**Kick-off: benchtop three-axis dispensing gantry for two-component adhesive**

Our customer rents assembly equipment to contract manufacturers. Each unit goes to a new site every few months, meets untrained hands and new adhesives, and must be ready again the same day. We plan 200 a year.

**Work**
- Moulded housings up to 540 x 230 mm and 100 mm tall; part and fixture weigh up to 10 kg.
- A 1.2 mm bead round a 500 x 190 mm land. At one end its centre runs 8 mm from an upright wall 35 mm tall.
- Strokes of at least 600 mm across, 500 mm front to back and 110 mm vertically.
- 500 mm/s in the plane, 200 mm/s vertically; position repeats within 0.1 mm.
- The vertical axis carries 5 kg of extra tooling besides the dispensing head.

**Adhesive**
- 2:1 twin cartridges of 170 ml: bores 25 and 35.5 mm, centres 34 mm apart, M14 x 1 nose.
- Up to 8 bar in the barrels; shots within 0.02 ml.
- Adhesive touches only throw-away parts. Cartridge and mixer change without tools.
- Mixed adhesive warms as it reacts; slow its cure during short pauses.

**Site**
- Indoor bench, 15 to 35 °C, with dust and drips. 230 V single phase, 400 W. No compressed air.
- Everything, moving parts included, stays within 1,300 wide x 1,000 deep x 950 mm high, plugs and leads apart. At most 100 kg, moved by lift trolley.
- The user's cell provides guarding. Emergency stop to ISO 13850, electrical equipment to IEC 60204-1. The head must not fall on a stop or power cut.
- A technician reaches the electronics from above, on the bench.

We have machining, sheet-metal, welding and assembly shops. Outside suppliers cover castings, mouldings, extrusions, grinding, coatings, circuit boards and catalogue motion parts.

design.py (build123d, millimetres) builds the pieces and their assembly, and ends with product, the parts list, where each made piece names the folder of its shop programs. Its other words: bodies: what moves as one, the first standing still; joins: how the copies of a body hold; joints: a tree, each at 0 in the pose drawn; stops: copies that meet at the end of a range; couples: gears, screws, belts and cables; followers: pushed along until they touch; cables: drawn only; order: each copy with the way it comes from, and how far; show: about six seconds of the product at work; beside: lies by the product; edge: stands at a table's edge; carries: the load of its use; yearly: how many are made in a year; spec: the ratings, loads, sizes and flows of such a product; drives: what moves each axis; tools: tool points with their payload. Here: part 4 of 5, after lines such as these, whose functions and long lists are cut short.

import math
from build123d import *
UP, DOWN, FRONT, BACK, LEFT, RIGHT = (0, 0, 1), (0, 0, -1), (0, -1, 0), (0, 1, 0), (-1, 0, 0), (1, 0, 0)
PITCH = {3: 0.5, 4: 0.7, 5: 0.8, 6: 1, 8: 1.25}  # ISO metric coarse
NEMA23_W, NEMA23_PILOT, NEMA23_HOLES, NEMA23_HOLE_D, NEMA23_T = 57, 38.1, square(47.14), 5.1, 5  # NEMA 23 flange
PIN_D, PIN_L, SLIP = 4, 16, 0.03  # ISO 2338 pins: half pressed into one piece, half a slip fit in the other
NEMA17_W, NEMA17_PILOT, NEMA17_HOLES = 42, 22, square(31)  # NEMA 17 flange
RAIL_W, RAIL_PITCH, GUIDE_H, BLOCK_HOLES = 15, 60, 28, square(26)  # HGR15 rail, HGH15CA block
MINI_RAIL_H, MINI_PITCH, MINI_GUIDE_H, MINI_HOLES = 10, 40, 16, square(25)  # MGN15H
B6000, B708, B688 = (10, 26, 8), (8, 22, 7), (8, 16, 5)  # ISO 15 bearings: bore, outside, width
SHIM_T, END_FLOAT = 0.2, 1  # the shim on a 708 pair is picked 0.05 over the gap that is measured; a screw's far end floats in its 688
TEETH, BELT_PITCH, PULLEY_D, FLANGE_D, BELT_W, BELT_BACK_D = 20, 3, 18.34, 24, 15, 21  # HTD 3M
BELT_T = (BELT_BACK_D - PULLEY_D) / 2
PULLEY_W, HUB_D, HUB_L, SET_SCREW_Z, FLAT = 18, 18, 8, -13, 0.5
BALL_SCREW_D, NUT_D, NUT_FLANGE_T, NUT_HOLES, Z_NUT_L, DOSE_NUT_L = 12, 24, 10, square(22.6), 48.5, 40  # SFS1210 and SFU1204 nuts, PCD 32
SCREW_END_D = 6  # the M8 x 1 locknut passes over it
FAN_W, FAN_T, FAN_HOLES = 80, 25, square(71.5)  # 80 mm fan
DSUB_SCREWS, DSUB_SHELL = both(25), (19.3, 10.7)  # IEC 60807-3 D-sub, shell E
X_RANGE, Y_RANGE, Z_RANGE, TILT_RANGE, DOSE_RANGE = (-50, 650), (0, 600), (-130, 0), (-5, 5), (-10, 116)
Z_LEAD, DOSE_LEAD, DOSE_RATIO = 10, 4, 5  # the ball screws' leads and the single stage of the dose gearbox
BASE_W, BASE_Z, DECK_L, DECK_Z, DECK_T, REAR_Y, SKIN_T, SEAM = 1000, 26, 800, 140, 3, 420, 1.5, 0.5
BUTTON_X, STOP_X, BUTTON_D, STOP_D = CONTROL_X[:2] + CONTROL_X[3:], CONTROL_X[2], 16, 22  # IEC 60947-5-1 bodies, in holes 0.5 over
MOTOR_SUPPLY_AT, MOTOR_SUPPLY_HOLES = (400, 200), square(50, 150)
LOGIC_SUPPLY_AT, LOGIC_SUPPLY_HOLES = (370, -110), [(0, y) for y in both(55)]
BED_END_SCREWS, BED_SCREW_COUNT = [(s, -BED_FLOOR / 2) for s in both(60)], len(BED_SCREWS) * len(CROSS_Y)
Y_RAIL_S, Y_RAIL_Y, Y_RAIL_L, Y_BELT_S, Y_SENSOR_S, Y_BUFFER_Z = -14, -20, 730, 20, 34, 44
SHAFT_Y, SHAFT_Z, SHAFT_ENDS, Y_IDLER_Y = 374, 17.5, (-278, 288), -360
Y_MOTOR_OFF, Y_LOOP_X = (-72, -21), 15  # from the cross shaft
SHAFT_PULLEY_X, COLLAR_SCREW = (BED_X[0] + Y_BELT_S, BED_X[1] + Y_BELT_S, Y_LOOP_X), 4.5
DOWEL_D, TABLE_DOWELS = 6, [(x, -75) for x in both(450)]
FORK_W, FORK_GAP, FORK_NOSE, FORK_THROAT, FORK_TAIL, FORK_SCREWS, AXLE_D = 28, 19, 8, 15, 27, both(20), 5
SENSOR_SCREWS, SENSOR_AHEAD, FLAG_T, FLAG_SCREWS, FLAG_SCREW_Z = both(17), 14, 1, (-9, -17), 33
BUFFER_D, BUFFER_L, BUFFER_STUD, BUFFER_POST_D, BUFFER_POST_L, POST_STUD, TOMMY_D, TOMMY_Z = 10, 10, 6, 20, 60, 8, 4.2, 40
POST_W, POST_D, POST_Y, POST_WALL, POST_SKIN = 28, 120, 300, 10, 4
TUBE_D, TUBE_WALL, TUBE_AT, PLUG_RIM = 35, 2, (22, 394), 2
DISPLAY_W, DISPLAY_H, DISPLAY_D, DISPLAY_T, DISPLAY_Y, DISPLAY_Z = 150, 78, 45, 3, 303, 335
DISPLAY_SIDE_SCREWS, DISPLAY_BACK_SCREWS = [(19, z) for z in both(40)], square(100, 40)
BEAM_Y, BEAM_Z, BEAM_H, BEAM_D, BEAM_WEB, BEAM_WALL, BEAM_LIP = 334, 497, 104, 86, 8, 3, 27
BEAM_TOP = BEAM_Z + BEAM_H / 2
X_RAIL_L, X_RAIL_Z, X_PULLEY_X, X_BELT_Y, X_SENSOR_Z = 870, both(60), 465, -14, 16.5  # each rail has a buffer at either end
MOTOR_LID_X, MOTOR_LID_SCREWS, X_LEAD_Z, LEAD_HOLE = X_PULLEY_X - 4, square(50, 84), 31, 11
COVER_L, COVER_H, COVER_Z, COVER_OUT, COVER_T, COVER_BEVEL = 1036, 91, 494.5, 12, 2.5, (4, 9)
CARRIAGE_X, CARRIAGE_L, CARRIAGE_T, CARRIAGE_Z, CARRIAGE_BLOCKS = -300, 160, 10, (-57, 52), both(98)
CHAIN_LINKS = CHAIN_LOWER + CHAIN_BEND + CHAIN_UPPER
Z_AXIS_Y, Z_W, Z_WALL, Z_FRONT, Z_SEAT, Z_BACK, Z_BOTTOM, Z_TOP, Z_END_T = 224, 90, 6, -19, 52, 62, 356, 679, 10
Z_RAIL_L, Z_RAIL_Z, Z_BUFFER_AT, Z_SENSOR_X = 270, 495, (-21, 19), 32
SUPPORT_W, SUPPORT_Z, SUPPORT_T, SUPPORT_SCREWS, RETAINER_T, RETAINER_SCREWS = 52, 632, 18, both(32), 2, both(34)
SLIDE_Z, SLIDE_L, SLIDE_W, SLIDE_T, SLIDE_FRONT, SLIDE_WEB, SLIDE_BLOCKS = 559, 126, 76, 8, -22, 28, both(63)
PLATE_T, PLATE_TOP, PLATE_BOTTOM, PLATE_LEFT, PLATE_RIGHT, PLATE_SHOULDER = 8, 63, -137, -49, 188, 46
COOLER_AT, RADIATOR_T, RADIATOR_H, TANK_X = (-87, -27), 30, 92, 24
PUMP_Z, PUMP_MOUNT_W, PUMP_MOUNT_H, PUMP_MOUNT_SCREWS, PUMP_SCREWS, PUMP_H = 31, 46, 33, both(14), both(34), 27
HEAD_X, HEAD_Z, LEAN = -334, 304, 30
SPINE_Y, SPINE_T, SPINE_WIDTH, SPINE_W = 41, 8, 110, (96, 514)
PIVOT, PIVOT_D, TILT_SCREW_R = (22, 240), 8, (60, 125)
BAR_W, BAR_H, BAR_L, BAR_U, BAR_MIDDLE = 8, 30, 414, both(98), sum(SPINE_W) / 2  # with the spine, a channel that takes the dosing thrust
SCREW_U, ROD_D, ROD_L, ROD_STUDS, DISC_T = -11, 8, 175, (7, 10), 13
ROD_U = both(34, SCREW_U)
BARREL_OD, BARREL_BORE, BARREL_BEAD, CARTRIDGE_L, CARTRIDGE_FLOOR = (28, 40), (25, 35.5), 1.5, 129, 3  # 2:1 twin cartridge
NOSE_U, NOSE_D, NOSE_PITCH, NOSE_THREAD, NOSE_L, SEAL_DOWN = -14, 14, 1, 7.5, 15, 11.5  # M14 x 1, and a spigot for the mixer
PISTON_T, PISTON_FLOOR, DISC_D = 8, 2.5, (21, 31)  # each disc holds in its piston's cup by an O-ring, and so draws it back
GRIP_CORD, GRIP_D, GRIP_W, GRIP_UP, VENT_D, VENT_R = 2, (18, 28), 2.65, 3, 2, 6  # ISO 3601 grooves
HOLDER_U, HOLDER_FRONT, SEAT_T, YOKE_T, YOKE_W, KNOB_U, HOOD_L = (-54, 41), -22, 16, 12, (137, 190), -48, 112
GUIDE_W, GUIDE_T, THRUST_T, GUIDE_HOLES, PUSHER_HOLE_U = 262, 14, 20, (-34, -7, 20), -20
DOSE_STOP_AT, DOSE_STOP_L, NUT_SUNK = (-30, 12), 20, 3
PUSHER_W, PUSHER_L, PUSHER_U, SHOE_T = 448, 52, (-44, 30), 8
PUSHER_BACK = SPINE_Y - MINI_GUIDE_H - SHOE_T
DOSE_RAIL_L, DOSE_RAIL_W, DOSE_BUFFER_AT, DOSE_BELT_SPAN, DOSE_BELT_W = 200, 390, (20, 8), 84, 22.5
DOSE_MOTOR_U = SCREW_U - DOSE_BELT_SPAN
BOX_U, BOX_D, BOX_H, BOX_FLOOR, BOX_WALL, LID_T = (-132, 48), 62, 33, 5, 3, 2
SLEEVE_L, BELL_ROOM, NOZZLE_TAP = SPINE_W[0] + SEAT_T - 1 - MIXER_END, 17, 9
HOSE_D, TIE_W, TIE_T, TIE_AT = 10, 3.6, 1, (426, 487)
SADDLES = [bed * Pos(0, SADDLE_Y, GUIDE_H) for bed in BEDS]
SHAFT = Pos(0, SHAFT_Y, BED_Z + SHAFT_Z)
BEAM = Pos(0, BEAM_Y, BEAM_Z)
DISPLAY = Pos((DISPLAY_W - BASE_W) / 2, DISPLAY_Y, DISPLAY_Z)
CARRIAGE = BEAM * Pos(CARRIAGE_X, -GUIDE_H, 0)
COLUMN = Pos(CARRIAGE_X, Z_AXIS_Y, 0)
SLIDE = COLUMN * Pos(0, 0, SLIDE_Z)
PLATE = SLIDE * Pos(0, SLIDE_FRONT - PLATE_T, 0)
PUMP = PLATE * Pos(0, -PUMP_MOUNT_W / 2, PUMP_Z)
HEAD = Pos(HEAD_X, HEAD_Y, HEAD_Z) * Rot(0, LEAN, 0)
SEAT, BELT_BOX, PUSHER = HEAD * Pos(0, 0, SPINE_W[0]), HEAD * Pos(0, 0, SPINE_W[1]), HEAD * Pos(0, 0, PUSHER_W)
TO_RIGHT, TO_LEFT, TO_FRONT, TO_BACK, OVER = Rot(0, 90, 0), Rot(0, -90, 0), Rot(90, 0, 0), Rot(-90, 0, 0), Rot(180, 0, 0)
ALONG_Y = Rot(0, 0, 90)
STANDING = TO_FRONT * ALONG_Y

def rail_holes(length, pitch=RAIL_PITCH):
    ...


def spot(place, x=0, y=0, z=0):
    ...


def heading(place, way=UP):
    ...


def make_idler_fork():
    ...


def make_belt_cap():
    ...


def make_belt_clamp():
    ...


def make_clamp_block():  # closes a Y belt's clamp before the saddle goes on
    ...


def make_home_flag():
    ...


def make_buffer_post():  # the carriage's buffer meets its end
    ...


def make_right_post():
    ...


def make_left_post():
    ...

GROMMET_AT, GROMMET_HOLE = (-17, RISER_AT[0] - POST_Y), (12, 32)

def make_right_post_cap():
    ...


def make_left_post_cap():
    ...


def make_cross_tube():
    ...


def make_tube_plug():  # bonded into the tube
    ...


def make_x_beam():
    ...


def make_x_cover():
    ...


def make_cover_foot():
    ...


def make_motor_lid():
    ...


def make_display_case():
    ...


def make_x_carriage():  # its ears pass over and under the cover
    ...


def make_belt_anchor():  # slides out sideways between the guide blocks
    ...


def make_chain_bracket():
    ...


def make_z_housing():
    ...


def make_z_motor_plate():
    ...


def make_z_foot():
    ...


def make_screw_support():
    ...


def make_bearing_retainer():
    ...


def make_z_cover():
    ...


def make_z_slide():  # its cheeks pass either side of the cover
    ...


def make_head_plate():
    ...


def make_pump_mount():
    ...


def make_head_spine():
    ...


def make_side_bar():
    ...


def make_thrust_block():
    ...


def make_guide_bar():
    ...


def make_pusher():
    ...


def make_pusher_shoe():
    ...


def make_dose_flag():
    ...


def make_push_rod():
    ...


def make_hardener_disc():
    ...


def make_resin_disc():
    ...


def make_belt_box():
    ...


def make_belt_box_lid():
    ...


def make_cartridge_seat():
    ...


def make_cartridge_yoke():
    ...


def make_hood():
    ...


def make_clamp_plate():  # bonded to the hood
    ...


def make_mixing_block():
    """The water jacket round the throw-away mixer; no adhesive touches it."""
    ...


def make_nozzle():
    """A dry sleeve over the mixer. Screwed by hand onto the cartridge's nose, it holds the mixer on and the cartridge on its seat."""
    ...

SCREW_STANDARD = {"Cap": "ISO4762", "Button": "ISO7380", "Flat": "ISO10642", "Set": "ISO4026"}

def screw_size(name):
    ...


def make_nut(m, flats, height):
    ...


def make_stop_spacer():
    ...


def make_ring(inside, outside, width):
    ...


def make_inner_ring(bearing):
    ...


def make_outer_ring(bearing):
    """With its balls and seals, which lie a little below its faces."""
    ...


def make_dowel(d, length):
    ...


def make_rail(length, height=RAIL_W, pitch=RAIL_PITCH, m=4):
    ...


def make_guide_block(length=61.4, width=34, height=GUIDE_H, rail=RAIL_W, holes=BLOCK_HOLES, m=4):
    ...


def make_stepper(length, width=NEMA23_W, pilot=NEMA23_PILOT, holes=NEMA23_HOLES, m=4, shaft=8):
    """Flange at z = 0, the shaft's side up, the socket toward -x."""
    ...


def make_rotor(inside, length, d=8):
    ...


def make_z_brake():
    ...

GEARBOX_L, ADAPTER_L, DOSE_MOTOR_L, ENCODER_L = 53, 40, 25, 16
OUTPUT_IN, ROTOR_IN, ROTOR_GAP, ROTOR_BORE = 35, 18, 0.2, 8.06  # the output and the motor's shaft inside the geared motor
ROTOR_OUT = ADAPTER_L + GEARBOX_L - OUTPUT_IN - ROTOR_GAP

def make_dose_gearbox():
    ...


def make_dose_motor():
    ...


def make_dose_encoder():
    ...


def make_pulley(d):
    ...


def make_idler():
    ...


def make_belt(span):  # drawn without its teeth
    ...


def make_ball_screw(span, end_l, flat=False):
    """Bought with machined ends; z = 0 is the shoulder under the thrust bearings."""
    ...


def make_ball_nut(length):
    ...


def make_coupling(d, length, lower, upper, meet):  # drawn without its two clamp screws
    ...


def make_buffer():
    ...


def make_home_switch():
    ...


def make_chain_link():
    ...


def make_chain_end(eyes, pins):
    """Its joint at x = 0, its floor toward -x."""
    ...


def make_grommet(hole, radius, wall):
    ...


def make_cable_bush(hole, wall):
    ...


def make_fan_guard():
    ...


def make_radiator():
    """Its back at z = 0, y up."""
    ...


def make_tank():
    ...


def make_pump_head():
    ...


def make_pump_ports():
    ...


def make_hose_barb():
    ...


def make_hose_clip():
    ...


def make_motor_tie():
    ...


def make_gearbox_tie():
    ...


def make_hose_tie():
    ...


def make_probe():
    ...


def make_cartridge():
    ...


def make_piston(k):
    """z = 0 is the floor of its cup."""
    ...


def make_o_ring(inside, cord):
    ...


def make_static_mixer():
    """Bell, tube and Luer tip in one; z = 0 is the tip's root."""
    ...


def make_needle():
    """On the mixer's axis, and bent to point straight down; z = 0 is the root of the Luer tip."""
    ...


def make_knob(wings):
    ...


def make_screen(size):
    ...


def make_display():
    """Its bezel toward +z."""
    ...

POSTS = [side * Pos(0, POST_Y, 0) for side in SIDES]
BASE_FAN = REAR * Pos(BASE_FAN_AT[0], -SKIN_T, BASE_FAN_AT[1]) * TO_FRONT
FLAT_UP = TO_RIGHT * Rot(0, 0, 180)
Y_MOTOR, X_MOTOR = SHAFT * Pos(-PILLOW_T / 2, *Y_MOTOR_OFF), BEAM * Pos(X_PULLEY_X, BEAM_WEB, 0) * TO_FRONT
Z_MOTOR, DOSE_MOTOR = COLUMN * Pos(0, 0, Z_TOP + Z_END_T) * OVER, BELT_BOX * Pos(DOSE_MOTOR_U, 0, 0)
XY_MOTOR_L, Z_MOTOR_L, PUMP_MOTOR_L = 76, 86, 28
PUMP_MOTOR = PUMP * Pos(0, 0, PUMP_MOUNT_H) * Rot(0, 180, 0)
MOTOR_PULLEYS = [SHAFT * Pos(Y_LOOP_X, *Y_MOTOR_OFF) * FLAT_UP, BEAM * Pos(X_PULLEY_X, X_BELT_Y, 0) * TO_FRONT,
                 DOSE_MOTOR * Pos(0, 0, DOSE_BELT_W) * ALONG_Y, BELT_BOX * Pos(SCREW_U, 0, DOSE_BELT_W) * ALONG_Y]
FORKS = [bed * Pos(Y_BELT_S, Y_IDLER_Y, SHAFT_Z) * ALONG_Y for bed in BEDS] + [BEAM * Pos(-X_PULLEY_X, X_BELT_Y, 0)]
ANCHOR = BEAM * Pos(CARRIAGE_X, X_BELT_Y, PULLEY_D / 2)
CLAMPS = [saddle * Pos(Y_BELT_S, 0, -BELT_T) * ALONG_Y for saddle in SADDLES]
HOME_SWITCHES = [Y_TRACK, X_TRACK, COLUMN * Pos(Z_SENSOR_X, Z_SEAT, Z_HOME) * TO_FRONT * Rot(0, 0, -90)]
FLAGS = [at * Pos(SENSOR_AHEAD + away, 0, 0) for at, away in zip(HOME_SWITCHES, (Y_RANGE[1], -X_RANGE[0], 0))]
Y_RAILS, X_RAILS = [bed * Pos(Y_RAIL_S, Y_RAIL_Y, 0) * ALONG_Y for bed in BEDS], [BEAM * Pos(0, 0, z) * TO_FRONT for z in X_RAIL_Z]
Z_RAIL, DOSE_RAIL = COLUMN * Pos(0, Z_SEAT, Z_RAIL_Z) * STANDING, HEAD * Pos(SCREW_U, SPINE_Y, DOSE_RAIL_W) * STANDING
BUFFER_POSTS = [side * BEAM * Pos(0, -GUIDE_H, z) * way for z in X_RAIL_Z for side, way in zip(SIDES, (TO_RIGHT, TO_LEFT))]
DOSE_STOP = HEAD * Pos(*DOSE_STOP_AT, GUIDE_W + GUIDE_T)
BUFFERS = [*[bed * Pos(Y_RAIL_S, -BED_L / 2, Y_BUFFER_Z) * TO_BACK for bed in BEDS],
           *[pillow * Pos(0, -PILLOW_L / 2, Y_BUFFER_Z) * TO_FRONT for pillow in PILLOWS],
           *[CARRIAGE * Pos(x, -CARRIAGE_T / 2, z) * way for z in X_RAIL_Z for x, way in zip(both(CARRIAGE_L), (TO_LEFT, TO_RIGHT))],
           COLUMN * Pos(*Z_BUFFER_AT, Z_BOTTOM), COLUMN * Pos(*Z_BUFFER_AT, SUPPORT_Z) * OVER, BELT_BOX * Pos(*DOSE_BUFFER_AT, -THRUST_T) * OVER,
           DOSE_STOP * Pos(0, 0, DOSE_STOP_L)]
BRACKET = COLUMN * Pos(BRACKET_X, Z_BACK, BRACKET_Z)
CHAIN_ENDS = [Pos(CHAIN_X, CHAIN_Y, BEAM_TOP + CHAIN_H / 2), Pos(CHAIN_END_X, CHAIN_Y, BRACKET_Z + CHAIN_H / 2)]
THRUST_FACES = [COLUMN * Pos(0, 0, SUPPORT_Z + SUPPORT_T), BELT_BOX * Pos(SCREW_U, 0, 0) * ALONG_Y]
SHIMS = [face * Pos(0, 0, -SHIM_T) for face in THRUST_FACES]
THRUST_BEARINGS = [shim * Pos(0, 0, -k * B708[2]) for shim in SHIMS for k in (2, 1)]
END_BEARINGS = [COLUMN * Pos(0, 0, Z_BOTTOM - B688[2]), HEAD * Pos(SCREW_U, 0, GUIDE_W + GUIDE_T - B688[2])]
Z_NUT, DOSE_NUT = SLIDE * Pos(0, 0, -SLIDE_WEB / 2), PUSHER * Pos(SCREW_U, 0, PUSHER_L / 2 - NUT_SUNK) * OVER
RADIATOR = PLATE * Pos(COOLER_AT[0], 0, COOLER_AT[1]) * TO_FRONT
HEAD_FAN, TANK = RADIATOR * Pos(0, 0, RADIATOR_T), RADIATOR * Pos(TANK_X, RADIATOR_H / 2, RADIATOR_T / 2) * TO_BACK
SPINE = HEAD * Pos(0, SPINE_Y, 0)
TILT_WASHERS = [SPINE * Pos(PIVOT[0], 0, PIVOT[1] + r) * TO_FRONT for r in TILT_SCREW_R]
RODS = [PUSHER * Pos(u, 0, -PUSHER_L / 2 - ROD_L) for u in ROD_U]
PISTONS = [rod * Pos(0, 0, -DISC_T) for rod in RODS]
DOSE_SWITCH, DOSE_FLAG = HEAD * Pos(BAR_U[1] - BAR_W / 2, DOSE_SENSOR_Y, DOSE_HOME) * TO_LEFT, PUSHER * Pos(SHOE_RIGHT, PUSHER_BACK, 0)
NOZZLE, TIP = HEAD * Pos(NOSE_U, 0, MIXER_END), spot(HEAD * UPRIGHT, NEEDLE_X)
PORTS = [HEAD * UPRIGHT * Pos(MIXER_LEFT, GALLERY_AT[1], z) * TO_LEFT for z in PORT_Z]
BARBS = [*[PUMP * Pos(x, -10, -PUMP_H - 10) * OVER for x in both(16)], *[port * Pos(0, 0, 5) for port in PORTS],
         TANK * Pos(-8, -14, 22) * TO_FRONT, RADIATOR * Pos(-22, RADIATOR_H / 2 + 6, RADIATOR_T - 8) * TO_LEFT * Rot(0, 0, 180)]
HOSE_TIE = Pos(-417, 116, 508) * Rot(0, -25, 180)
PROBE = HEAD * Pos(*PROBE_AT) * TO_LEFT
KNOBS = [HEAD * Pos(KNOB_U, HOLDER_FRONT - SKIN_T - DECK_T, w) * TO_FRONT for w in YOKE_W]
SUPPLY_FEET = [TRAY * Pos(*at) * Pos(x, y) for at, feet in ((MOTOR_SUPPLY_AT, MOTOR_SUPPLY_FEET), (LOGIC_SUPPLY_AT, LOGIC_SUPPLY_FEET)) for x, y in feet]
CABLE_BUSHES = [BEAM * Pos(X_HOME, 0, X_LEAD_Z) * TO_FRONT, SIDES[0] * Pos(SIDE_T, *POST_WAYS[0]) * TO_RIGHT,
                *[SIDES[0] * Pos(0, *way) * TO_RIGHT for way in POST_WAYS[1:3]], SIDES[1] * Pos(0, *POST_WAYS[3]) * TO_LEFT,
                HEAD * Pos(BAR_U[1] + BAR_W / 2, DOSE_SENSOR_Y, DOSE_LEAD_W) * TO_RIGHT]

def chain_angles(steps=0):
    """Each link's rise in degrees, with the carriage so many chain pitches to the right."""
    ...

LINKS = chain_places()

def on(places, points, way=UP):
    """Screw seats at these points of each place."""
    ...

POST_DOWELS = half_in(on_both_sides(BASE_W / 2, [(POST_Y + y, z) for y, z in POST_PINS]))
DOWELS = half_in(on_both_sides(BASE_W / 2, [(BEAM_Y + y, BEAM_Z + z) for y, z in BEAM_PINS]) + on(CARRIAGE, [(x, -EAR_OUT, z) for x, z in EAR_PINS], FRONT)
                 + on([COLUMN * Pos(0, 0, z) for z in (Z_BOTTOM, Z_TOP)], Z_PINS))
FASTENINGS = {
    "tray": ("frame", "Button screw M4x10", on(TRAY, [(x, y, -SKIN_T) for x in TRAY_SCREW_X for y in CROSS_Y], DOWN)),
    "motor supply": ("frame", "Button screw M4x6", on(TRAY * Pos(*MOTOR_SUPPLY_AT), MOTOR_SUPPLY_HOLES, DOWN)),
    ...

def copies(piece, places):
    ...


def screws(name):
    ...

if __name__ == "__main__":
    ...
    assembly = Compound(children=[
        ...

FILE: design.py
        *copies(make_pulley(B6000[0]), [SHAFT * Pos(x, 0, 0) * way for x, way in zip(SHAFT_PULLEY_X, (FLAT_UP, FLAT_UP, TO_LEFT))]),  # Shaft pulley
        *copies(make_pulley(8), MOTOR_PULLEYS[:3]),  # Pulley
        *copies(make_stepper(XY_MOTOR_L), [Y_MOTOR * TO_RIGHT * ALONG_Y, X_MOTOR]),  # Axis motor
        *copies(make_rotor(60, 30), [Y_MOTOR * FLAT_UP, X_MOTOR]),  # Axis rotor
        SHAFT * Pos(Y_LOOP_X, 0, 0) * Plane((0, 0, 0), (0, *Y_MOTOR_OFF), RIGHT).location * make_belt(math.hypot(*Y_MOTOR_OFF)),  # Y motor belt-1
        *copies(make_belt(SHAFT_Y - Y_IDLER_Y), [fork * TO_FRONT for fork in FORKS[:2]]),  # Y belt
        FORKS[2] * TO_FRONT * make_belt(2 * X_PULLEY_X),  # X belt-1
        *copies(make_idler_fork(), FORKS),  # Idler fork
        *copies(make_idler(), [fork * TO_FRONT for fork in FORKS]),  # Idler
        *copies(make_ring(AXLE_D, 8, FORK_GAP - 0.2), [fork * TO_FRONT * Pos(0, 0, 0.1 - FORK_GAP / 2) for fork in FORKS]),  # Idler race
        *copies(make_dowel(AXLE_D, FORK_W), [fork * TO_FRONT * Pos(0, 0, -FORK_W / 2) for fork in FORKS]),  # Idler axle
        *copies(make_belt_clamp(), CLAMPS),  # Belt clamp
        *copies(make_clamp_block(), [clamp * Pos(0, 0, BELT_T) for clamp in CLAMPS]),  # Clamp block
        *copies(make_home_switch(), HOME_SWITCHES + [DOSE_SWITCH]),  # Home switch
        *copies(make_home_flag(), FLAGS),  # Home flag
        *copies(make_buffer_post(), BUFFER_POSTS),  # Buffer post
        *copies(make_buffer(), BUFFERS),  # Buffer
        *copies(make_dowel(DOWEL_D, PIN_L), POST_DOWELS),  # Post dowel
        *copies(make_dowel(PIN_D, PIN_L), DOWELS),  # Dowel
        POSTS[0] * make_left_post(),  # Left post-1
        POSTS[1] * make_right_post(),  # Right post-1
        POSTS[0] * Pos(0, 0, BEAM_TOP) * make_left_post_cap(),  # Left post cap-1
        POSTS[1] * Pos(0, 0, BEAM_TOP) * make_right_post_cap(),  # Right post cap-1
        POSTS[0] * Pos(*GROMMET_AT, BEAM_TOP) * make_grommet(GROMMET_HOLE, 4, LID_T),  # Grommet-1
        Pos(0, POST_Y + TUBE_AT[0], TUBE_AT[1]) * make_cross_tube(),  # Cross tube-1
        *copies(make_tube_plug(), [post * Pos(0, *TUBE_AT) * way for post, way in zip(POSTS, (TO_RIGHT, TO_LEFT))]),  # Tube plug
        DISPLAY * make_display_case(),  # Display case-1
        DISPLAY * TO_FRONT * make_display(),  # Display-1
        DISPLAY * TO_FRONT * Pos(0, 0, 2) * make_screen((DISPLAY_W - 62, DISPLAY_H - 31)),  # Display screen-1
        BEAM * make_x_beam(),  # X beam-1
        *copies(make_cable_bush(LEAD_HOLE, BEAM_WEB), CABLE_BUSHES),  # Cable bush
        Pos(0, POST_Y, COVER_Z) * make_x_cover(),  # X cover-1
        *copies(make_cover_foot(), [post * Pos(0, 0, COVER_Z) * Rot(0, turn, 0) for post, turn in zip(POSTS, (180, 0))]),  # Cover foot
        BEAM * Pos(MOTOR_LID_X, BEAM_D, 0) * make_motor_lid(),  # Motor lid-1
        *copies(make_rail(X_RAIL_L), X_RAILS),  # X rail
        *copies(make_guide_block(), [rail * Pos(CARRIAGE_X + x, 0, 0) for rail in X_RAILS for x in CARRIAGE_BLOCKS]),  # X block

        CARRIAGE * make_x_carriage(),  # X carriage-1
        ANCHOR * make_belt_anchor(),  # Belt anchor-1
        ANCHOR * Pos(0, 0, BELT_T) * make_belt_cap(),  # Belt cap-1
        BRACKET * make_chain_bracket(),  # Chain bracket-1
        CHAIN_ENDS[0] * make_chain_end(None, 0),  # Chain foot-1
        *copies(make_chain_link(), LINKS),  # Chain link
        CHAIN_ENDS[1] * make_chain_end(0, None),  # Chain head-1
        COLUMN * Pos(0, 0, Z_BOTTOM) * make_z_housing(),  # Z housing-1
        COLUMN * Pos(0, 0, Z_TOP) * make_z_motor_plate(),  # Z motor plate-1
        COLUMN * Pos(0, 0, Z_BOTTOM) * make_z_foot(),  # Z foot-1
        COLUMN * Pos(0, Z_FRONT, Z_BOTTOM) * make_z_cover(),  # Z cover-1
        COLUMN * Pos(0, 0, SUPPORT_Z) * make_screw_support(),  # Screw support-1
        THRUST_FACES[0] * make_bearing_retainer(),  # Bearing retainer-1
        Z_RAIL * make_rail(Z_RAIL_L),  # Z rail-1
        *copies(make_guide_block(), [SLIDE * Pos(0, Z_SEAT, z) * STANDING for z in SLIDE_BLOCKS]),  # Z block
        SLIDE * make_z_slide(),  # Z slide-1
        THRUST_BEARINGS[0] * make_ball_screw(SUPPORT_Z + SUPPORT_T - Z_BOTTOM, 12),  # Z ball screw-1
        Z_NUT * make_ball_nut(Z_NUT_L),  # Z ball nut-1
        *copies(make_outer_ring(B708), THRUST_BEARINGS),  # Thrust bearing outer
        *copies(make_inner_ring(B708), THRUST_BEARINGS),  # Thrust bearing inner
        *copies(make_outer_ring(B688), END_BEARINGS),  # End bearing outer
        *copies(make_inner_ring(B688), END_BEARINGS),  # End bearing inner
        *copies(make_ring(16, B708[1] - 0.1, SHIM_T), SHIMS),  # Bearing shim
        *copies(make_nut(8, 13, 4), SHIMS),  # Locknut
        THRUST_FACES[0] * Pos(0, 0, 6) * make_coupling(25, 26, 6, 8, 11.5),  # Z coupling-1
        Z_MOTOR * make_stepper(Z_MOTOR_L),  # Z motor-1
        Z_MOTOR * make_rotor(70, 21),  # Z rotor-1
        Z_MOTOR * Pos(0, 0, -Z_MOTOR_L) * OVER * make_z_brake(),  # Z brake-1
        PLATE * make_head_plate(),  # Head plate-1
        PUMP * make_pump_mount(),  # Pump mount-1
        PUMP_MOTOR * make_stepper(PUMP_MOTOR_L, NEMA17_W, NEMA17_PILOT, NEMA17_HOLES, 3, 5),  # Pump motor-1
        PUMP_MOTOR * make_rotor(20, 16, 5),  # Pump rotor-1
        PUMP * Pos(0, 0, 6.5) * make_coupling(16, 20, 5, 5, 10),  # Pump coupling-1
        PUMP * make_pump_head(),  # Pump head-1
        PUMP * make_rotor(14, 16, 5),  # Pump shaft-1
        PUMP * Pos(0, 0, -PUMP_H) * make_pump_ports(),  # Pump ports-1
        RADIATOR * make_radiator(),  # Radiator-1
        TANK * make_tank(),  # Tank-1
        HEAD_FAN * Pos(0, 0, FAN_T) * make_fan_guard(),  # Fan guard-1
        SPINE * Pos(PIVOT[0], 0, PIVOT[1]) * TO_BACK * make_dowel(PIVOT_D, SPINE_T + PLATE_T),  # Tilt pin-1
        *copies(make_ring(6.4, 12, 1.6), TILT_WASHERS),  # Tilt washer
        SPINE * make_head_spine(),  # Head spine-1
        *copies(make_side_bar(), [SPINE * Pos(u, 0, BAR_MIDDLE) for u in BAR_U]),  # Side bar
        DOSE_RAIL * make_rail(DOSE_RAIL_L, MINI_RAIL_H, MINI_PITCH, 3),  # Dose rail-1
        PUSHER * Pos(SCREW_U, SPINE_Y, 0) * STANDING * make_guide_block(58.8, 32, MINI_GUIDE_H, MINI_RAIL_H, MINI_HOLES, 3),  # Dose block-1
        PUSHER * Pos(0, PUSHER_BACK, 0) * make_pusher_shoe(),  # Pusher shoe-1
        DOSE_FLAG * make_dose_flag(),  # Dose flag-1
        *copies(make_nut(3, 5.5, 2.4), on(DOSE_SWITCH, [(x, 0, 3) for x in SENSOR_SCREWS])),  # Nut M3
        PUSHER * make_pusher(),  # Pusher-1
        THRUST_BEARINGS[2] * make_ball_screw(SPINE_W[1] - GUIDE_W - GUIDE_T, 24, flat=True),  # Dose ball screw-1
        DOSE_NUT * make_ball_nut(DOSE_NUT_L),  # Dose ball nut-1
        BELT_BOX * make_thrust_block(),  # Thrust block-1
        HEAD * Pos(0, 0, GUIDE_W) * make_guide_bar(),  # Guide bar-1
        DOSE_STOP * make_stop_spacer(),  # Stop spacer-1
        *copies(make_push_rod(), RODS),  # Push rod
        RODS[0] * make_hardener_disc(),  # Hardener disc-1
        RODS[1] * make_resin_disc(),  # Resin disc-1
        BELT_BOX * make_belt_box(),  # Belt box-1
        BELT_BOX * Pos(0, 0, BOX_H) * make_belt_box_lid(),  # Belt box lid-1
        DOSE_MOTOR * make_dose_gearbox(),  # Dose gearbox-1
        DOSE_MOTOR * ALONG_Y * make_rotor(OUTPUT_IN, 30),  # Dose output-1
        DOSE_MOTOR * Pos(0, 0, -GEARBOX_L - ADAPTER_L) * make_rotor(ROTOR_IN, ROTOR_OUT),  # Dose rotor-1
        DOSE_MOTOR * Pos(0, 0, -GEARBOX_L - ADAPTER_L) * make_dose_motor(),  # Dose motor-1
        DOSE_MOTOR * Pos(0, 0, -GEARBOX_L - ADAPTER_L - DOSE_MOTOR_L) * make_dose_encoder(),  # Dose encoder-1
        HEAD * Pos(DOSE_MOTOR_U, 0, TIE_AT[0]) * make_motor_tie(),  # Motor tie-1
        HEAD * Pos(DOSE_MOTOR_U, 0, TIE_AT[1]) * make_gearbox_tie(),  # Gearbox tie-1
        MOTOR_PULLEYS[3] * make_pulley(SCREW_END_D),  # Dose pulley-1
        DOSE_MOTOR * Pos(0, 0, DOSE_BELT_W) * make_belt(DOSE_BELT_SPAN),  # Dose belt-1
        SEAT * make_cartridge_seat(),  # Cartridge seat-1
        *copies(make_cartridge_yoke(), [HEAD * Pos(0, 0, w) for w in YOKE_W]),  # Cartridge yoke
        SEAT * Pos(0, 0, SEAT_T) * make_cartridge(),  # Cartridge-1
        PISTONS[0] * Pos(0, 0, GRIP_UP) * make_o_ring(GRIP_D[0], GRIP_CORD),  # Hardener disc ring-1
        PISTONS[1] * Pos(0, 0, GRIP_UP) * make_o_ring(GRIP_D[1], GRIP_CORD),  # Resin disc ring-1
        PISTONS[0] * make_piston(0),  # Hardener piston-1
        PISTONS[1] * make_piston(1),  # Resin piston-1
        SEAT * Pos(NOSE_U, 0, SEAT_T - SEAL_DOWN) * make_o_ring(8, 1.5),  # Nose seal-1
        SEAT * make_hood(),  # Hood-1
        SEAT * Pos(0, HOLDER_FRONT - SKIN_T, 0) * make_clamp_plate(),  # Clamp plate-1
        KNOBS[0] * make_knob(4),  # Star knob-1
        KNOBS[1] * Rot(0, 0, LEAN) * make_knob(2),  # Wing knob-1
        HEAD * make_mixing_block(),  # Mixing block-1
        NOZZLE * make_static_mixer(),  # Static mixer-1
        *copies(make_hose_barb(), PORTS),  # Hose barb
        *copies(make_hose_clip(), BARBS),  # Hose clip
        HOSE_TIE * make_hose_tie(),  # Hose tie-1
        PROBE * make_probe(),  # Probe-1
        NOZZLE * make_nozzle(),  # Nozzle-1
        NOZZLE * make_needle(),  # Needle-1
        *screws("Button screw M3x6"),  # Button screw M3x6
        *screws("Button screw M3x8"),  # Button screw M3x8
        *screws("Button screw M3x12"),  # Button screw M3x12
        *screws("Button screw M3x20"),  # Button screw M3x20
        *screws("Button screw M4x6"),  # Button screw M4x6
        *screws("Button screw M4x8"),  # Button screw M4x8
        *screws("Button screw M4x10"),  # Button screw M4x10
        *screws("Button screw M4x16"),  # Button screw M4x16
        *screws("Cap screw M3x8"),  # Cap screw M3x8
        *screws("Cap screw M3x12"),  # Cap screw M3x12
        *screws("Cap screw M3x16"),  # Cap screw M3x16
        *screws("Cap screw M3x30"),  # Cap screw M3x30
        *screws("Cap screw M4x8"),  # Cap screw M4x8
        *screws("Cap screw M4x10"),  # Cap screw M4x10
        *screws("Cap screw M4x12"),  # Cap screw M4x12
        *screws("Cap screw M4x16"),  # Cap screw M4x16
        *screws("Cap screw M4x20"),  # Cap screw M4x20
        *screws("Cap screw M4x25"),  # Cap screw M4x25
        *screws("Cap screw M4x30"),  # Cap screw M4x30
        *screws("Cap screw M4x35"),  # Cap screw M4x35
        *screws("Cap screw M5x30"),  # Cap screw M5x30
        *screws("Cap screw M6x16"),  # Cap screw M6x16
        *screws("Cap screw M6x18"),  # Cap screw M6x18
        *screws("Cap screw M6x25"),  # Cap screw M6x25
        *screws("Flat screw M3x8"),  # Flat screw M3x8
        *screws("Flat screw M4x10"),  # Flat screw M4x10
        *screws("Flat screw M4x16"),  # Flat screw M4x16
        *screws("Flat screw M5x16"),  # Flat screw M5x16
        *screws("Flat screw M5x20"),  # Flat screw M5x20
        *screws("Flat screw M8x25"),  # Flat screw M8x25
        *screws("Set screw M4x4"),  # Set screw M4x4
        *screws("Set screw M4x6"),  # Set screw M4x6
        *screws("Set screw M6x6"),  # Set screw M6x6
    ])


# ---- Pieces
PROFILE, PLATE_ALLOY, SHEET_ALLOY, SHEET_STEEL = "aluminium 6063-T6", "aluminium 6061-T6", "aluminium 5052-H32", "steel DC01"
SILVER, GREY, BLACK = "anodised aluminium", "#9b9c9f paint", "#1b1c1e plastic"
MADE = [
    (PROFILE, SILVER, "Left side, Right side, Cross member, Y bed, Cover strip, Saddle, Left post, Right post, X beam, Z housing"),
    (PROFILE, GREY, "Fascia, X cover"),
    (PROFILE, "polished aluminium", "Cross tube"),
    (PLATE_ALLOY, SILVER, "Bed end, Fixture plate, Bearing block, Y motor plate, Idler fork, Belt clamp, Clamp block, Buffer post, Tube plug, Cover foot, X carriage, "
     "Belt anchor, Belt cap, Z motor plate, Z foot, Screw support, Z slide, Head plate, Pump mount, Side bar, Thrust block, Guide bar, Pusher, Pusher shoe, "
     "Belt box, Cartridge seat, Cartridge yoke"),
    (PLATE_ALLOY, "#232628 anodised", "Head spine, Mixing block"),
    (SHEET_ALLOY, SILVER, "Fascia cap, Front deck, Middle deck, Left front side deck, Right front side deck, Left rear side deck, Right rear side deck, Motor supply plate, Logic supply plate, Left post cap, Right post cap, Motor lid, Z cover, Belt box lid, Clamp plate"),
    (SHEET_ALLOY, GREY, "Hood"),
    (SHEET_STEEL, GREY, "Tray, Rear panel"),
    ("mild steel S235", GREY, "Chain bracket, Display case"),
    ("stainless steel 304", "stainless steel", "Home flag, Dose flag, Bearing retainer"),
    ("stainless steel 303", "stainless steel", "Push rod, Hardener disc, Resin disc, Nozzle"),
    ("hardened shaft steel", "blackened steel", "Cross shaft, Shaft extension"),
    ("FR4", "green", "Motion board"),
]


def bought(name, material, finish, grams=None, threads=None, **more):
    entry = {"bought": name, "material": material, "finish": finish, "grams": grams, "threads": threads, **more}
    return {key: value for key, value in entry.items() if value}


def thread(m, points, z, male=False, pitch=None):
    return [{"male": male, "d": m, "pitch": pitch or PITCH[m], "from": [x, y, z[0]], "to": [x, y, z[1]]} for x, y in points]


def stud(m, z, pitch=None):
    return thread(m, [(0, 0)], z, True, pitch)


def socket_thread(m, mouth, depth):
    return [{"male": False, "d": m, "pitch": PITCH[m], "from": spot(mouth), "to": spot(mouth, 0, 0, -depth)}]


def hub_thread(z, d):
    return socket_thread(4, Pos(HUB_D / 2, 0, z) * TO_RIGHT, (HUB_D - d) / 2)


def guide(axis, length):
    name = f"linear guide HGH15CA, rail {length}, two blocks"
    return {f"{axis} rail": bought(name, "steel", "steel", round(1.45 * length)),
            f"{axis} block": bought(name, "steel", "steel", 180, thread(4, BLOCK_HOLES, (GUIDE_H, GUIDE_H - 5)))}


def ball_screw(axis, lead):
    name = f"ball screw 12 x {lead} with flanged nut and machined ends"
    return {f"{axis} ball screw": bought(name, "steel", "blackened steel", threads=stud(8, (2 * B708[2] - 1, 2 * B708[2] + 5), 1)),
            f"{axis} ball nut": bought(name, "steel", "steel")}


def rings(piece, name):
    return {f"{piece} {ring}": bought(name, "steel", "steel") for ring in ("outer", "inner")}


AXIS_MOTOR, BRAKE_MOTOR = "stepper motor NEMA 23, 2 N m, 3 A, for a 48 V driver", "stepper motor NEMA 23, 2 N m, 3 A, with 24 V spring brake of 1 N m"
GEAR_MOTOR, SMALL_MOTOR = f"closed-loop stepper motor NEMA 23, 0.32 N m, 2 A, with {DOSE_RATIO}:1 planetary gearbox", "stepper motor NEMA 17, 0.15 N m, 1 A"
GEAR_PUMP, COOLER, FAN = "micro gear pump head, 0.3 ml a turn, with a bypass that opens at 0.5 bar", "radiator 80 mm with header tank", "fan 80 x 25 with brushless motor, 24 V 2 W"
DRIVER, DOSE_DRIVER = "stepper driver DM542E class, 48 V 4.2 A, with alarm output", "closed-loop stepper driver CL57T class, 48 V, with encoder input and alarm output"
STOP_BUTTON, ROCKER = "emergency stop switch 22 mm, 2 NC", "lit rocker switch, two poles, 250 V 10 A"
TEACH, TOUCH, TWIN = "teach pendant 5 V, 320 x 240", "touch panel 24 V 3 W", "twin cartridge 2:1, 170 ml, with cupped pistons"
IDLER, HOUSING = "idler pulley HTD 3M 20 teeth on ball bearings", "customer's moulded housing"
PIECES = {
    **{name: {"folder": name.lower().replace(" ", "_"), "material": material, "finish": finish} for material, finish, names in MADE for name in names.split(", ")},
    **{name: {"bought": f"{SCREW_STANDARD[name.split()[0]]} {name.split()[2]}"} for _, name, _ in FASTENINGS.values()},
    **guide("Y", Y_RAIL_L), **guide("X", X_RAIL_L), **guide("Z", Z_RAIL_L), **ball_screw("Z", Z_LEAD), **ball_screw("Dose", DOSE_LEAD),
    **rings("Shaft bearing", "BEARING 6000"), **rings("End bearing", "BEARING 688"), **rings("Thrust bearing", "angular contact ball bearing 708, 8 x 22 x 7"),
    "Nut M4": {"bought": "ISO4032 M4"}, "Locknut": {"bought": "ISO4035 M8x1"}, "Standoff": {"bought": "STANDOFF M3x8"}, "Tilt washer": {"bought": "ISO7089 M6"},
    "Fan nut": {"bought": "ISO10511 M4"}, "Clinch nut M4": {"bought": "CLINCH M4"}, "Clinch nut M3": {"bought": "CLINCH M3"},
    "Post dowel": {"bought": "ISO2338 6x16"}, "Dowel": {"bought": "ISO2338 4x16"}, "Idler axle": {"bought": "ISO2338 5x28"}, "Tilt pin": {"bought": "ISO2338 8x16"},
    "Earth stud": {"bought": "STUD M4x16"}, "Washer M4": {"bought": "ISO7089 M4"}, "Nut M3": {"bought": "ISO4032 M3"},
    "Table dowel": bought("ground dowel pin 6 m6 x 16, bullet nose", "steel", "steel"),
    "Diamond pin": bought("ground diamond dowel pin 6 m6 x 16, bullet nose", "steel", "steel"),
    "Bearing shim": bought("shim ring DIN 988 16 x 22, picked from 0.1 to 0.5", "steel", "steel"),
    "Nose seal": bought("ORING 8x1.5", "rubber FKM", "black rubber"),
    "Hardener disc ring": bought("ORING 18x2", "rubber EPDM", "black rubber"),
    "Resin disc ring": bought("ORING 28x2", "rubber EPDM", "black rubber"),
    "Dose rail": bought("linear guide MGN15H, rail 200", "steel", "blackened steel", 210),
    "Dose block": bought("linear guide MGN15H, rail 200", "steel", "steel", 92, thread(3, MINI_HOLES, (MINI_GUIDE_H, MINI_GUIDE_H - 4))),
    "Axis motor": bought(AXIS_MOTOR, "steel", "black paint", 1030),
    "Axis rotor": bought(AXIS_MOTOR, "steel", "steel"),
    "Z motor": bought(BRAKE_MOTOR, "steel", "black paint", 1050),
    "Z rotor": bought(BRAKE_MOTOR, "steel", "steel"),
    "Z brake": bought(BRAKE_MOTOR, "steel", "aluminium", 300),
    "Dose gearbox": bought(GEAR_MOTOR, "steel", "aluminium", 750, thread(4, NEMA23_HOLES, (0, -9))),
    "Dose output": bought(GEAR_MOTOR, "steel", "steel"),
    "Dose rotor": bought(GEAR_MOTOR, "steel", "steel"),
    "Dose motor": bought(GEAR_MOTOR, "steel", "#b9b9c0 paint", 350),
    "Dose encoder": bought(GEAR_MOTOR, "PA6", BLACK, 60),
    "Pump motor": bought(SMALL_MOTOR, "steel", "black paint", 180, thread(3, NEMA17_HOLES, (0, -4.5))),
    "Pump rotor": bought(SMALL_MOTOR, "steel", "steel"),
    "Pump head": bought(GEAR_PUMP, "PPS-GF40", BLACK, 80),
    "Pump shaft": bought(GEAR_PUMP, "stainless steel 316", "stainless steel"),
    "Pump ports": bought(GEAR_PUMP, "aluminium", "aluminium"),
    "Radiator": bought(COOLER, "aluminium", "aluminium", 130, thread(4, FAN_HOLES, (0, 10)) + thread(4, FAN_HOLES, (RADIATOR_T, RADIATOR_T - 10))),
    "Tank": bought(COOLER, "acetal (POM)", BLACK, 30),
    "Fan": bought(FAN, "PBT-GF30", BLACK, 55),
    "Impeller": bought(FAN, "PBT-GF30", BLACK, 25),
    "Fan guard": bought("wire finger guard 80", "steel", "chrome"),
    "Hose barb": bought("hose barb M5 with captive gasket, for 6 mm hose", "stainless steel 316", "black paint", threads=stud(5, (0, -4.5))),
    "Hose clip": bought("ear clip for 10 mm hose", "stainless steel 304", "stainless steel"),
    "Hose tie": bought("cable tie 100 x 3.6", "PA6", BLACK),
    "Motor tie": bought("cable tie 250 x 3.6", "PA6", BLACK),
    "Gearbox tie": bought("cable tie 200 x 3.6", "PA6", BLACK),
    "Dose pulley": bought("timing pulley HTD 3M, 20 teeth, bore 6", "aluminium", "aluminium", threads=hub_thread(SET_SCREW_Z, SCREW_END_D)),
    "Pulley": bought("timing pulley HTD 3M, 20 teeth, bore 8", "aluminium", "aluminium", threads=hub_thread(SET_SCREW_Z, 8)),
    "Shaft pulley": bought("timing pulley HTD 3M, 20 teeth, bore 10", "aluminium", "aluminium", threads=hub_thread(SET_SCREW_Z, 10)),
    "Collar": bought("stepped shaft collar 10", "steel", "blackened steel", threads=hub_thread(COLLAR_SCREW, 10)),
    "Idler": bought(IDLER, "aluminium", "aluminium"),
    "Idler race": bought(IDLER, "steel", "steel"),
    "Y motor belt": bought("timing belt HTD 210-3M-15", "rubber CR", "black rubber"),
    "Dose belt": bought("timing belt HTD 228-3M-15", "rubber CR", "black rubber"),
    "Y belt": bought("steel-corded timing belt HTD 3M-15, 1528 long", "TPU", "white rubber"),
    "X belt": bought("steel-corded timing belt HTD 3M-15, 1920 long", "TPU", "white rubber"),
    "Z coupling": bought("clamp coupling 25 x 26, bores 6 and 8", "aluminium", "aluminium"),
    "Pump coupling": bought("clamp coupling 16 x 20, bores 5", "aluminium", "aluminium"),
    "Y coupling": bought("rigid clamp coupling 25 x 32, bores 10", "aluminium", "aluminium"),
    "Stop spacer": bought("hexagon spacer M4 x 20, male and female", "steel", "blackened steel", threads=stud(4, (0, -BUFFER_STUD)) + thread(4, [(0, 0)], (DOSE_STOP_L, DOSE_STOP_L - 8))),
    "Probe": bought("screw-in NTC temperature sensor M4, 10 k", "stainless steel 304", "stainless steel", threads=stud(4, (0, -6))),
    "Way bush": bought("sleeve grommet 19 x 22", "rubber EPDM", "black rubber"),
    "Riser grommet": bought("oblong sleeve grommet 24 x 32", "rubber EPDM", "black rubber"),
    "Buffer": bought("polyurethane buffer 10 x 10 on an M4 stud", "TPU", "black rubber", threads=stud(4, (0, -BUFFER_STUD))),
    "Foot": bought("rubber machine foot 44 on an M8 stud", "rubber NBR", "black rubber", 60, stud(8, (0, 10))),
    "Grommet": bought("oblong grommet 12 x 32", "rubber EPDM", "black rubber"),
    "Deck seal": bought("self-adhesive sponge rubber strip 3 x 3, 410 long", "rubber EPDM", "black rubber"),
    "Side deck seal": bought("self-adhesive sponge rubber strip 3 x 3, 180 long", "rubber EPDM", "black rubber"),
    "Cable bush": bought("sleeve grommet 8 x 11", "rubber EPDM", "black rubber"),
    "Chain link": bought("cable chain link 13 x 31, pitch 20, R50", "PA6-GF30", BLACK),
    "Chain foot": bought("cable chain end bracket with pins", "PA6-GF30", BLACK),
    "Chain head": bought("cable chain end bracket with eyes", "PA6-GF30", BLACK),
    "Home switch": bought("slotted optical sensor 24 V, NPN", "PBT-GF30", BLACK, 3),
    "Motor supply": bought("power supply 230 V to 48 V, 350 W, with inrush limiter", "aluminium", "aluminium", 760, thread(4, MOTOR_SUPPLY_HOLES, (0, 6))),
    "Logic supply": bought("power supply 230 V to 24 V, 50 W", "aluminium", "aluminium", 230, thread(3, LOGIC_SUPPLY_HOLES, (0, 6))),
    "Dose driver": bought(DOSE_DRIVER, "aluminium", "black paint", 260),
    "Dose driver plugs": bought(DOSE_DRIVER, "PA6 V0", "green plastic", 20),
    "Driver": bought(DRIVER, "aluminium", "black paint", 230),
    "Driver plugs": bought(DRIVER, "PA6 V0", "green plastic", 20),
    "Stop relay": bought("two-channel safety relay 24 V with monitored reset, force-guided contacts 250 V 8 A", "PA6 V0", "#d9b21c plastic", 180),
    "Mains inlet": bought("mains inlet IEC C14 250 V with slow 5 A fuse and filter", "PA6 V0", BLACK, 70),
    "Earth tag": bought("earth ring terminal M4", "brass C260", "brass"),
    "Toothed washer": bought("toothed lock washer M4, DIN 6798 A", "spring steel", "zinc steel"),
    "Push button": bought("metal push button switch 16 mm, 24 V", "stainless steel 304", "stainless steel", 15, stud(BUTTON_D, (0, -14), 1)),
    "Start button": bought("lit push button switch 16 mm, 24 V", "stainless steel 304", "#3fe0a0 plastic", 15, stud(BUTTON_D, (0, -14), 1)),
    "Button nut": bought("panel nut M16x1", "brass C360", "chrome", threads=thread(BUTTON_D, [(0, 0)], (0, 3), pitch=1)),
    "Stop switch": bought(STOP_BUTTON, "PA6 V0", "#d9a81c plastic", 25, stud(STOP_D, (0, -14), 1)),
    "Stop mushroom": bought(STOP_BUTTON, "PA6 V0", "#a81f2a plastic"),
    "Stop nut": bought("panel nut M22x1", "brass C360", "chrome", threads=thread(STOP_D, [(0, 0)], (0, 4), pitch=1)),
    "Rocker switch": bought(ROCKER, "PA6 V0", BLACK),
    "Green rocker": bought(ROCKER, "PC V0", "#14663c plastic"),
    "Red rocker": bought(ROCKER, "PC V0", "#f0202c plastic"),
    "Pendant socket": bought("D-sub socket DE-15", "PBT-GF30", "steel", 8),
    "Door socket": bought("round panel socket 16 mm, 4 pins", "brass C360", "chrome", 15, stud(BUTTON_D, (0, -14), 1)),
    "Jack screw": bought("D-sub jack post M3", "brass C360", "chrome", threads=stud(3, (0, -5)) + thread(3, [(0, 0)], (5.5, 1))),
    "Pendant plug": bought("moulded D-sub plug DE-15 with thumb screws", "PVC", "#1c2f8c plastic", 25, thread(3, [(x, 0) for x in DSUB_SCREWS], (0, -3.5), True)),
    "Pendant": bought(TEACH, "ABS", "#55555b plastic", 350),
    "Pendant keys": bought(TEACH, "PET", "#c9c8bd plastic"),
    "Pendant screen": bought(TEACH, "glass", "#1d2b3d plastic"),
    "Display": bought(TOUCH, "ABS", "#2b2d2d plastic", 260, thread(3, DISPLAY_BACK_SCREWS, (DISPLAY_T - DISPLAY_D, DISPLAY_T - DISPLAY_D + 7))),
    "Display screen": bought(TOUCH, "glass", "#55555c plastic"),
    "Cartridge": bought(TWIN, "PP", "#dcdcde plastic", 90, thread(NOSE_D, [(NOSE_U, 0)], (0, -NOSE_THREAD), True, NOSE_PITCH)),
    "Hardener piston": bought(TWIN, "HDPE", "white plastic"),
    "Resin piston": bought(TWIN, "HDPE", "white plastic"),
    "Static mixer": bought("throw-away static mixer tube, bore 5, 16 elements, bell inlet, Luer tip", "PP", "white plastic"),
    "Needle": bought("throw-away dispensing needle 15 G, bent 30 degrees, Luer hub", "stainless steel 304", "stainless steel"),
    "Star knob": bought("star knob screw M5x16", "PA6-GF30", BLACK, 9, stud(5, (0, -16))),
    "Wing knob": bought("wing knob screw M5x16", "PA6-GF30", BLACK, 7, stud(5, (0, -16))),
    "Workpiece": bought(HOUSING, "ABS", "#111414 plastic", prop=True),
    "Workpiece trim": bought(HOUSING, "ABS", "#a9adb0 plastic", prop=True),
}
PIECES["Set screw M6x6"]["material"] = "stainless steel 316"  # plugs the coolant way
PIECES["Buffer post"]["threads"] = stud(5, (-1.5, -POST_STUD))
PIECES["Push rod"]["threads"] = stud(5, (-1.5, -ROD_STUDS[0])) + stud(5, (ROD_L + 1.5, ROD_L + ROD_STUDS[1]))
PIECES["Pusher"]["threads"] = thread(5, [(u, 0) for u in ROD_U], (-PUSHER_L / 2, 12 - PUSHER_L / 2))
PIECES["Hardener disc"]["threads"] = PIECES["Resin disc"]["threads"] = thread(5, [(0, 0)], (0, -DISC_T))
PIECES["Nozzle"]["threads"] = thread(NOSE_D, [(0, 0)], (SLEEVE_L, SLEEVE_L - NOZZLE_TAP), pitch=NOSE_PITCH)
for piece, post, pair in zip(("Left post", "Right post"), POSTS, (BUFFER_POSTS[::2], BUFFER_POSTS[1::2])):
    PIECES[piece]["threads"] = [tap for buffer_post in pair for tap in socket_thread(5, post.inverse() * buffer_post, POST_STUD + 2)]


# ---- Bodies and joints
def named(*pieces, n=(1,)):
    return [f"{piece}-{k}" for piece in pieces for k in n]


def screw_names():
    counts, names = {}, {}
    for job, (_, screw, places) in FASTENINGS.items():
        first = counts.get(screw, 0) + 1
        counts[screw] = first + len(places) - 1
        names[job] = named(screw, n=range(first, first + len(places)))
    return names


SCREWS_OF = screw_names()
PAIR, THREE, FOUR, DOZEN = (range(1, count + 1) for count in (2, 3, 4, 12))
SUPPLY_NUTS = range(15, 15 + len(SUPPLY_FEET))  # after those of drivers, relay and chain bracket
CHAIN_BODIES = [f"chain link {k + 1}" for k in range(CHAIN_LINKS)]

BODIES = {
    "frame": [],
    "table": named("Saddle", "Belt clamp", "Clamp block", n=PAIR) + named("Y block", n=FOUR) + named("Fixture plate", "Table dowel", "Diamond pin", "Home flag", "Workpiece", "Workpiece trim"),
    "cross shaft": named("Cross shaft", "Shaft extension", "Y coupling") + named("Shaft pulley", "Shaft bearing inner", n=THREE) + named("Collar", n=PAIR),
    "y rotor": named("Axis rotor", "Pulley"),
    "left idler": ["Idler-1"], "right idler": ["Idler-2"], "x idler": ["Idler-3"],
    "x rotor": ["Axis rotor-2", "Pulley-2"],
    "carriage": named("X carriage", "Belt anchor", "Belt cap", "Chain bracket", "Chain head", "Z housing", "Z motor plate", "Z foot", "Z cover", "Screw support", "Bearing retainer",
                      "Z rail", "End bearing outer", "Z motor", "Z brake") + named("X block", n=FOUR) + named("Thrust bearing outer", n=PAIR)
    + named("Clinch nut M4", n=(13, 14)) + named("Buffer", n=range(5, 11)) + named("Dowel", n=range(5, 11)) + ["Home flag-2", "Home switch-3", "Bearing shim-1"],
    "z screw": named("Z ball screw", "End bearing inner", "Locknut", "Z coupling", "Z rotor") + named("Thrust bearing inner", n=PAIR),
    "slide": named("Z slide", "Z ball nut", "Head plate", "Pump mount", "Pump motor", "Pump head", "Pump ports", "Radiator", "Tank", "Fan guard", "Tilt pin", "Hose tie")
    + named("Z block", "Tilt washer", n=PAIR) + named("Hose clip", n=(1, 2, 5, 6)) + ["Home flag-3", "Fan-2"],
    "pump rotor": named("Pump rotor", "Pump coupling", "Pump shaft"),
    "base fan": ["Impeller-1"], "head fan": ["Impeller-2"],
    "head": named("Head spine", "Dose rail", "Thrust block", "Guide bar", "Belt box", "Belt box lid", "Dose gearbox", "Dose motor", "Dose encoder", "Dose belt",
                  "Cartridge seat", "Cartridge", "Nose seal", "Hood", "Clamp plate", "Star knob", "Wing knob", "Mixing block", "Static mixer", "Probe", "Nozzle", "Needle", "Stop spacer", "Motor tie", "Gearbox tie")
    + named("Side bar", "Cartridge yoke", "Hose barb", "Nut M3", n=PAIR) + named("Thrust bearing outer", "Hose clip", n=(3, 4))
    + ["End bearing outer-2", "Bearing shim-2", "Buffer-11", "Buffer-12", "Home switch-4", "Cable bush-6"],
    "pusher": named("Dose block", "Pusher shoe", "Dose flag", "Pusher", "Dose ball nut", "Hardener disc", "Resin disc", "Hardener disc ring", "Resin disc ring") + named("Push rod", n=PAIR),
    "hardener piston": ["Hardener piston-1"], "resin piston": ["Resin piston-1"],
    "dose screw": ["Dose ball screw-1", "End bearing inner-2", "Locknut-2", "Dose pulley-1"] + named("Thrust bearing inner", n=(3, 4)),
    "dose output": ["Dose output-1", "Pulley-3"], "dose rotor": ["Dose rotor-1"],
    **{body: [f"Chain link-{k + 1}"] for k, body in enumerate(CHAIN_BODIES)},
}
for job, (body, _, _) in FASTENINGS.items():
    BODIES[body] += SCREWS_OF[job]

ALONG, DOWNSTREAM, ACROSS = heading(HEAD), heading(HEAD, DOWN), heading(HEAD, RIGHT)  # up, down and across the barrel
PISTON_STROKE = round((PISTONS[0].position - SEAT.position).dot(ALONG) - PISTON_FLOOR - CARTRIDGE_FLOOR - SEAT_T, 1)


def joint(name, kind, base, body, place, axis=None, **more):
    return {"name": name, "type": kind, "on": base, "moves": body, "at": place.position, "axis": axis or heading(place), **more}


def spindle(body, base, place, axis=None):
    return joint(body, "hinge", base, body, place, axis)


def chain_folds(steps=0):
    angles = chain_angles(steps)
    return [b - a for a, b in zip([0] + angles, angles)]


JOINTS = [
    joint("y", "slide", "frame", "table", SADDLES[0] * Pos(Y_RAIL_S, 0, RAIL_W - GUIDE_H), BACK, range=Y_RANGE),
    joint("x", "slide", "frame", "carriage", CARRIAGE, RIGHT, range=X_RANGE),
    joint("z", "slide", "carriage", "slide", SLIDE, UP, range=Z_RANGE),
    joint("tilt", "hinge", "slide", "head", SPINE * Pos(PIVOT[0], SPINE_T / 2, PIVOT[1]), BACK, range=TILT_RANGE, holds_by=["Tilt washer-2", "Head spine-1"]),
    joint("dose", "slide", "head", "pusher", PUSHER * Pos(SCREW_U, 0, 0), DOWNSTREAM, range=DOSE_RANGE),
    *[joint(body, "slide", "head", body, place, DOWNSTREAM, range=(0, PISTON_STROKE), holds_by="load")
      for body, place in zip(("hardener piston", "resin piston"), PISTONS)],
    spindle("cross shaft", "frame", SHAFT, LEFT), spindle("y rotor", "frame", Y_MOTOR, LEFT),
    spindle("left idler", "frame", FORKS[0], LEFT), spindle("right idler", "frame", FORKS[1], LEFT),
    spindle("x rotor", "frame", X_MOTOR, BACK), spindle("x idler", "frame", FORKS[2], BACK),
    spindle("z screw", "carriage", THRUST_FACES[0]), spindle("dose screw", "head", THRUST_FACES[1]), spindle("dose output", "head", DOSE_MOTOR),
    spindle("dose rotor", "head", DOSE_MOTOR * Pos(0, 0, -GEARBOX_L - ADAPTER_L)),
    spindle("pump rotor", "slide", PUMP), spindle("base fan", "frame", BASE_FAN), spindle("head fan", "slide", HEAD_FAN),
    # Each link folds one way only, 22.5 degrees between stops of its own, and the carriage draws the last one by the chain head.
    *[joint(body, "hinge", base, body, place, FRONT, slack=True) for base, body, place in zip(["frame"] + CHAIN_BODIES, CHAIN_BODIES, LINKS)],
]
BELT_RATIO = 360 / (TEETH * BELT_PITCH)  # degrees a millimetre
COUPLES = [
    {"follows": "cross shaft", "drive": "y", "ratio": BELT_RATIO, "between": ["Shaft pulley-1", "Belt clamp-1"], "belt": "Y belt-1"},
    {"follows": "y rotor", "drive": "cross shaft", "between": ["Pulley-1", "Shaft pulley-3"], "belt": "Y motor belt-1"},
    {"follows": "left idler", "drive": "cross shaft", "between": ["Idler-1", "Shaft pulley-1"], "belt": "Y belt-1"},
    {"follows": "right idler", "drive": "cross shaft", "between": ["Idler-2", "Shaft pulley-2"], "belt": "Y belt-2"},
    {"follows": "x rotor", "drive": "x", "ratio": BELT_RATIO, "between": ["Pulley-2", "Belt anchor-1"], "belt": "X belt-1"},
    {"follows": "x idler", "drive": "x rotor", "between": ["Idler-3", "Pulley-2"], "belt": "X belt-1"},
    {"follows": "z screw", "drive": "z", "ratio": -360 / Z_LEAD, "between": ["Z ball screw-1", "Z ball nut-1"], "unit": True},
    {"follows": "dose screw", "drive": "dose", "ratio": 360 / DOSE_LEAD, "between": ["Dose ball screw-1", "Dose ball nut-1"], "unit": True},
    {"follows": "dose output", "drive": "dose screw", "between": ["Pulley-3", "Dose pulley-1"], "belt": "Dose belt-1"},
    {"follows": "dose rotor", "drive": "dose output", "ratio": DOSE_RATIO, "between": ["Dose rotor-1", "Dose output-1"], "unit": True},
]


# ---- Order of assembly
def put(way, travel, *pieces, n=(1,)):
    return {"put": [copy for piece in pieces for copy in ([piece] if "-" in piece or "@" in piece else named(piece, n=n))], "from": way, "travel": travel}


def drive_in(*jobs, share=slice(None), via=None, clear=2):
    """One step for the screws of each job that point the same way; via is their way out of a closed room."""
    steps = {}
    for job in jobs:
        _, screw, places = FASTENINGS[job]
        for name, place in list(zip(SCREWS_OF[job], places))[share]:
            way = tuple(round(v, 6) for v in heading(place))
            travel = screw_size(screw)[1] + clear
            step = {"put": [], "path": [Vector(way) * (travel + 20), via]} if via else put(way, travel)
            steps.setdefault((job, way), step)["put"].append(name)
    return list(steps.values())


def unit(name, way, travel, *steps):
    return {"group": name, "steps": list(steps)}, put(way, travel, "@" + name)


def bearing(way, piece, k):
    return put(way, 20, f"{piece} outer-{k}", f"{piece} inner-{k}")


def laid(belt):
    return {"put": [belt], "in_place": "threaded"}


def idler_steps(k, across):
    return {"put": [f"Idler fork-{k}"]}, put(UP, 40, "Idler", "Idler race", n=[k]), put(across, 35, f"Idler axle-{k}")


def bed_steps(k, inboard):
    holes = len(rail_holes(Y_RAIL_L))
    return ({"put": [f"Y bed-{k}"]}, put(UP, 60, f"Y rail-{k}"), *drive_in("y rails", share=slice((k - 1) * holes, k * holes)),
            *unit(f"bearing block {k}", UP, 70, {"put": [f"Bearing block-{k}"]}, bearing(inboard, "Shaft bearing", k), put(FRONT, 12, f"Buffer-{k + 2}")),
            *drive_in("bearing blocks", share=slice(2 * k - 2, 2 * k)))


ORDER = [
    {"put": ["Tray-1"]}, put(DOWN, 12, "Standoff", n=FOUR), put(DOWN, 5, "Clinch nut M4", n=[*DOZEN, *SUPPLY_NUTS]), put(DOWN, 20, "Earth stud"), put(UP, 70, "Cross member", n=THREE), *drive_in("tray"),
    put(FRONT, 20, "Way bush", n=DOZEN), put(UP, 80, "Stop relay"),
    *unit("motor supply", UP, 80, {"put": ["Motor supply plate-1"]}, put(UP, 20, "Motor supply"), *drive_in("motor supply")),
    *unit("logic supply", UP, 80, {"put": ["Logic supply plate-1"]}, put(UP, 20, "Logic supply"), *drive_in("logic supply")), *drive_in("supply plates"),
    put(UP, 20, "Toothed washer", n=(1, 3)), put(UP, 20, "Earth tag", n=(1, 3)), put(UP, 20, "Nut M4"), *drive_in("frame earth"),
    *[put(UP, 20, copy) for copy in named("Earth tag", n=range(5, 10)) + ["Toothed washer-5", "Nut M4-3"]],
    put(DOWN, 15, "Foot", n=FOUR), put(UP, 100, "Dose driver", "Dose driver plugs"), *[put(UP, 100, "Driver", "Driver plugs", n=[k]) for k in FOUR],
    put(UP, 60, "Motion board"), *drive_in("drivers", "board"),
    *unit("bed 1", UP, 100, *bed_steps(1, RIGHT)), *drive_in("beds", share=slice(BED_SCREW_COUNT)), put(UP, 50, "Home switch"), *drive_in("y switch"),
    # A sleeve backs each inner ring as its shaft is pressed in; the shafts enter the beds from the inboard side, the sleeve through the outboard wall
    {"group": "y drive", "steps": [
        {"put": ["Axis motor-1", "Axis rotor-1"]}, put(RIGHT, 35, "Pulley"), *drive_in("y motor pulley"),
        *unit("y motor plate", RIGHT, 40, {"put": ["Y motor plate-1"]}, bearing(LEFT, "Shaft bearing", 3), put(LEFT, 80, "Cross shaft")), *drive_in("y motor", clear=XY_MOTOR_L)]},
    put(UP, 50, "Collar-1"), put(UP, 50, "Shaft pulley-1"), {"put": ["@y drive"], "path": [(90, 0, 0), (0, 0, 120)]}, *drive_in("y motor plate"), put(RIGHT, 60, "Shaft pulley-3"),
    laid("Y motor belt-1"), put(RIGHT, 20, "Washer M4", n=FOUR), put(RIGHT, 20, "Nut M4", n=range(8, 12)),  # the motor slides in for the belt, and out before it is tightened
    put(RIGHT, 20, "Y coupling"), {"group": "bed 2", "steps": [*bed_steps(2, LEFT), put(UP, 50, "Collar-2"), put(LEFT, 100, "Shaft extension")]},
    {"put": ["@bed 2"], "path": [(20, 0, 0), (0, 0, 100)]},  # set down on the cross members, and slid along them into the coupling
    *drive_in("beds", share=slice(BED_SCREW_COUNT, None)), put(RIGHT, 70, "Shaft pulley-2"), *drive_in("cross shaft"),
    put(FRONT, 160, "Y block", n=FOUR), put(UP, 30, "Front deck"), *drive_in("front deck"), put(BACK, 10, "Deck seal"),
    put(FRONT, 20, "Bed end", n=PAIR), put(BACK, 20, "Bed end", n=(3, 4)), *drive_in("bed ends"), put(BACK, 10, "Buffer", n=PAIR),
    *drive_in("y tensioners"), put(BACK, 25, "Nut M4", n=(4, 5)), *unit("idler 1", BACK, 80, *idler_steps(1, RIGHT)), *unit("idler 2", BACK, 80, *idler_steps(2, RIGHT)),
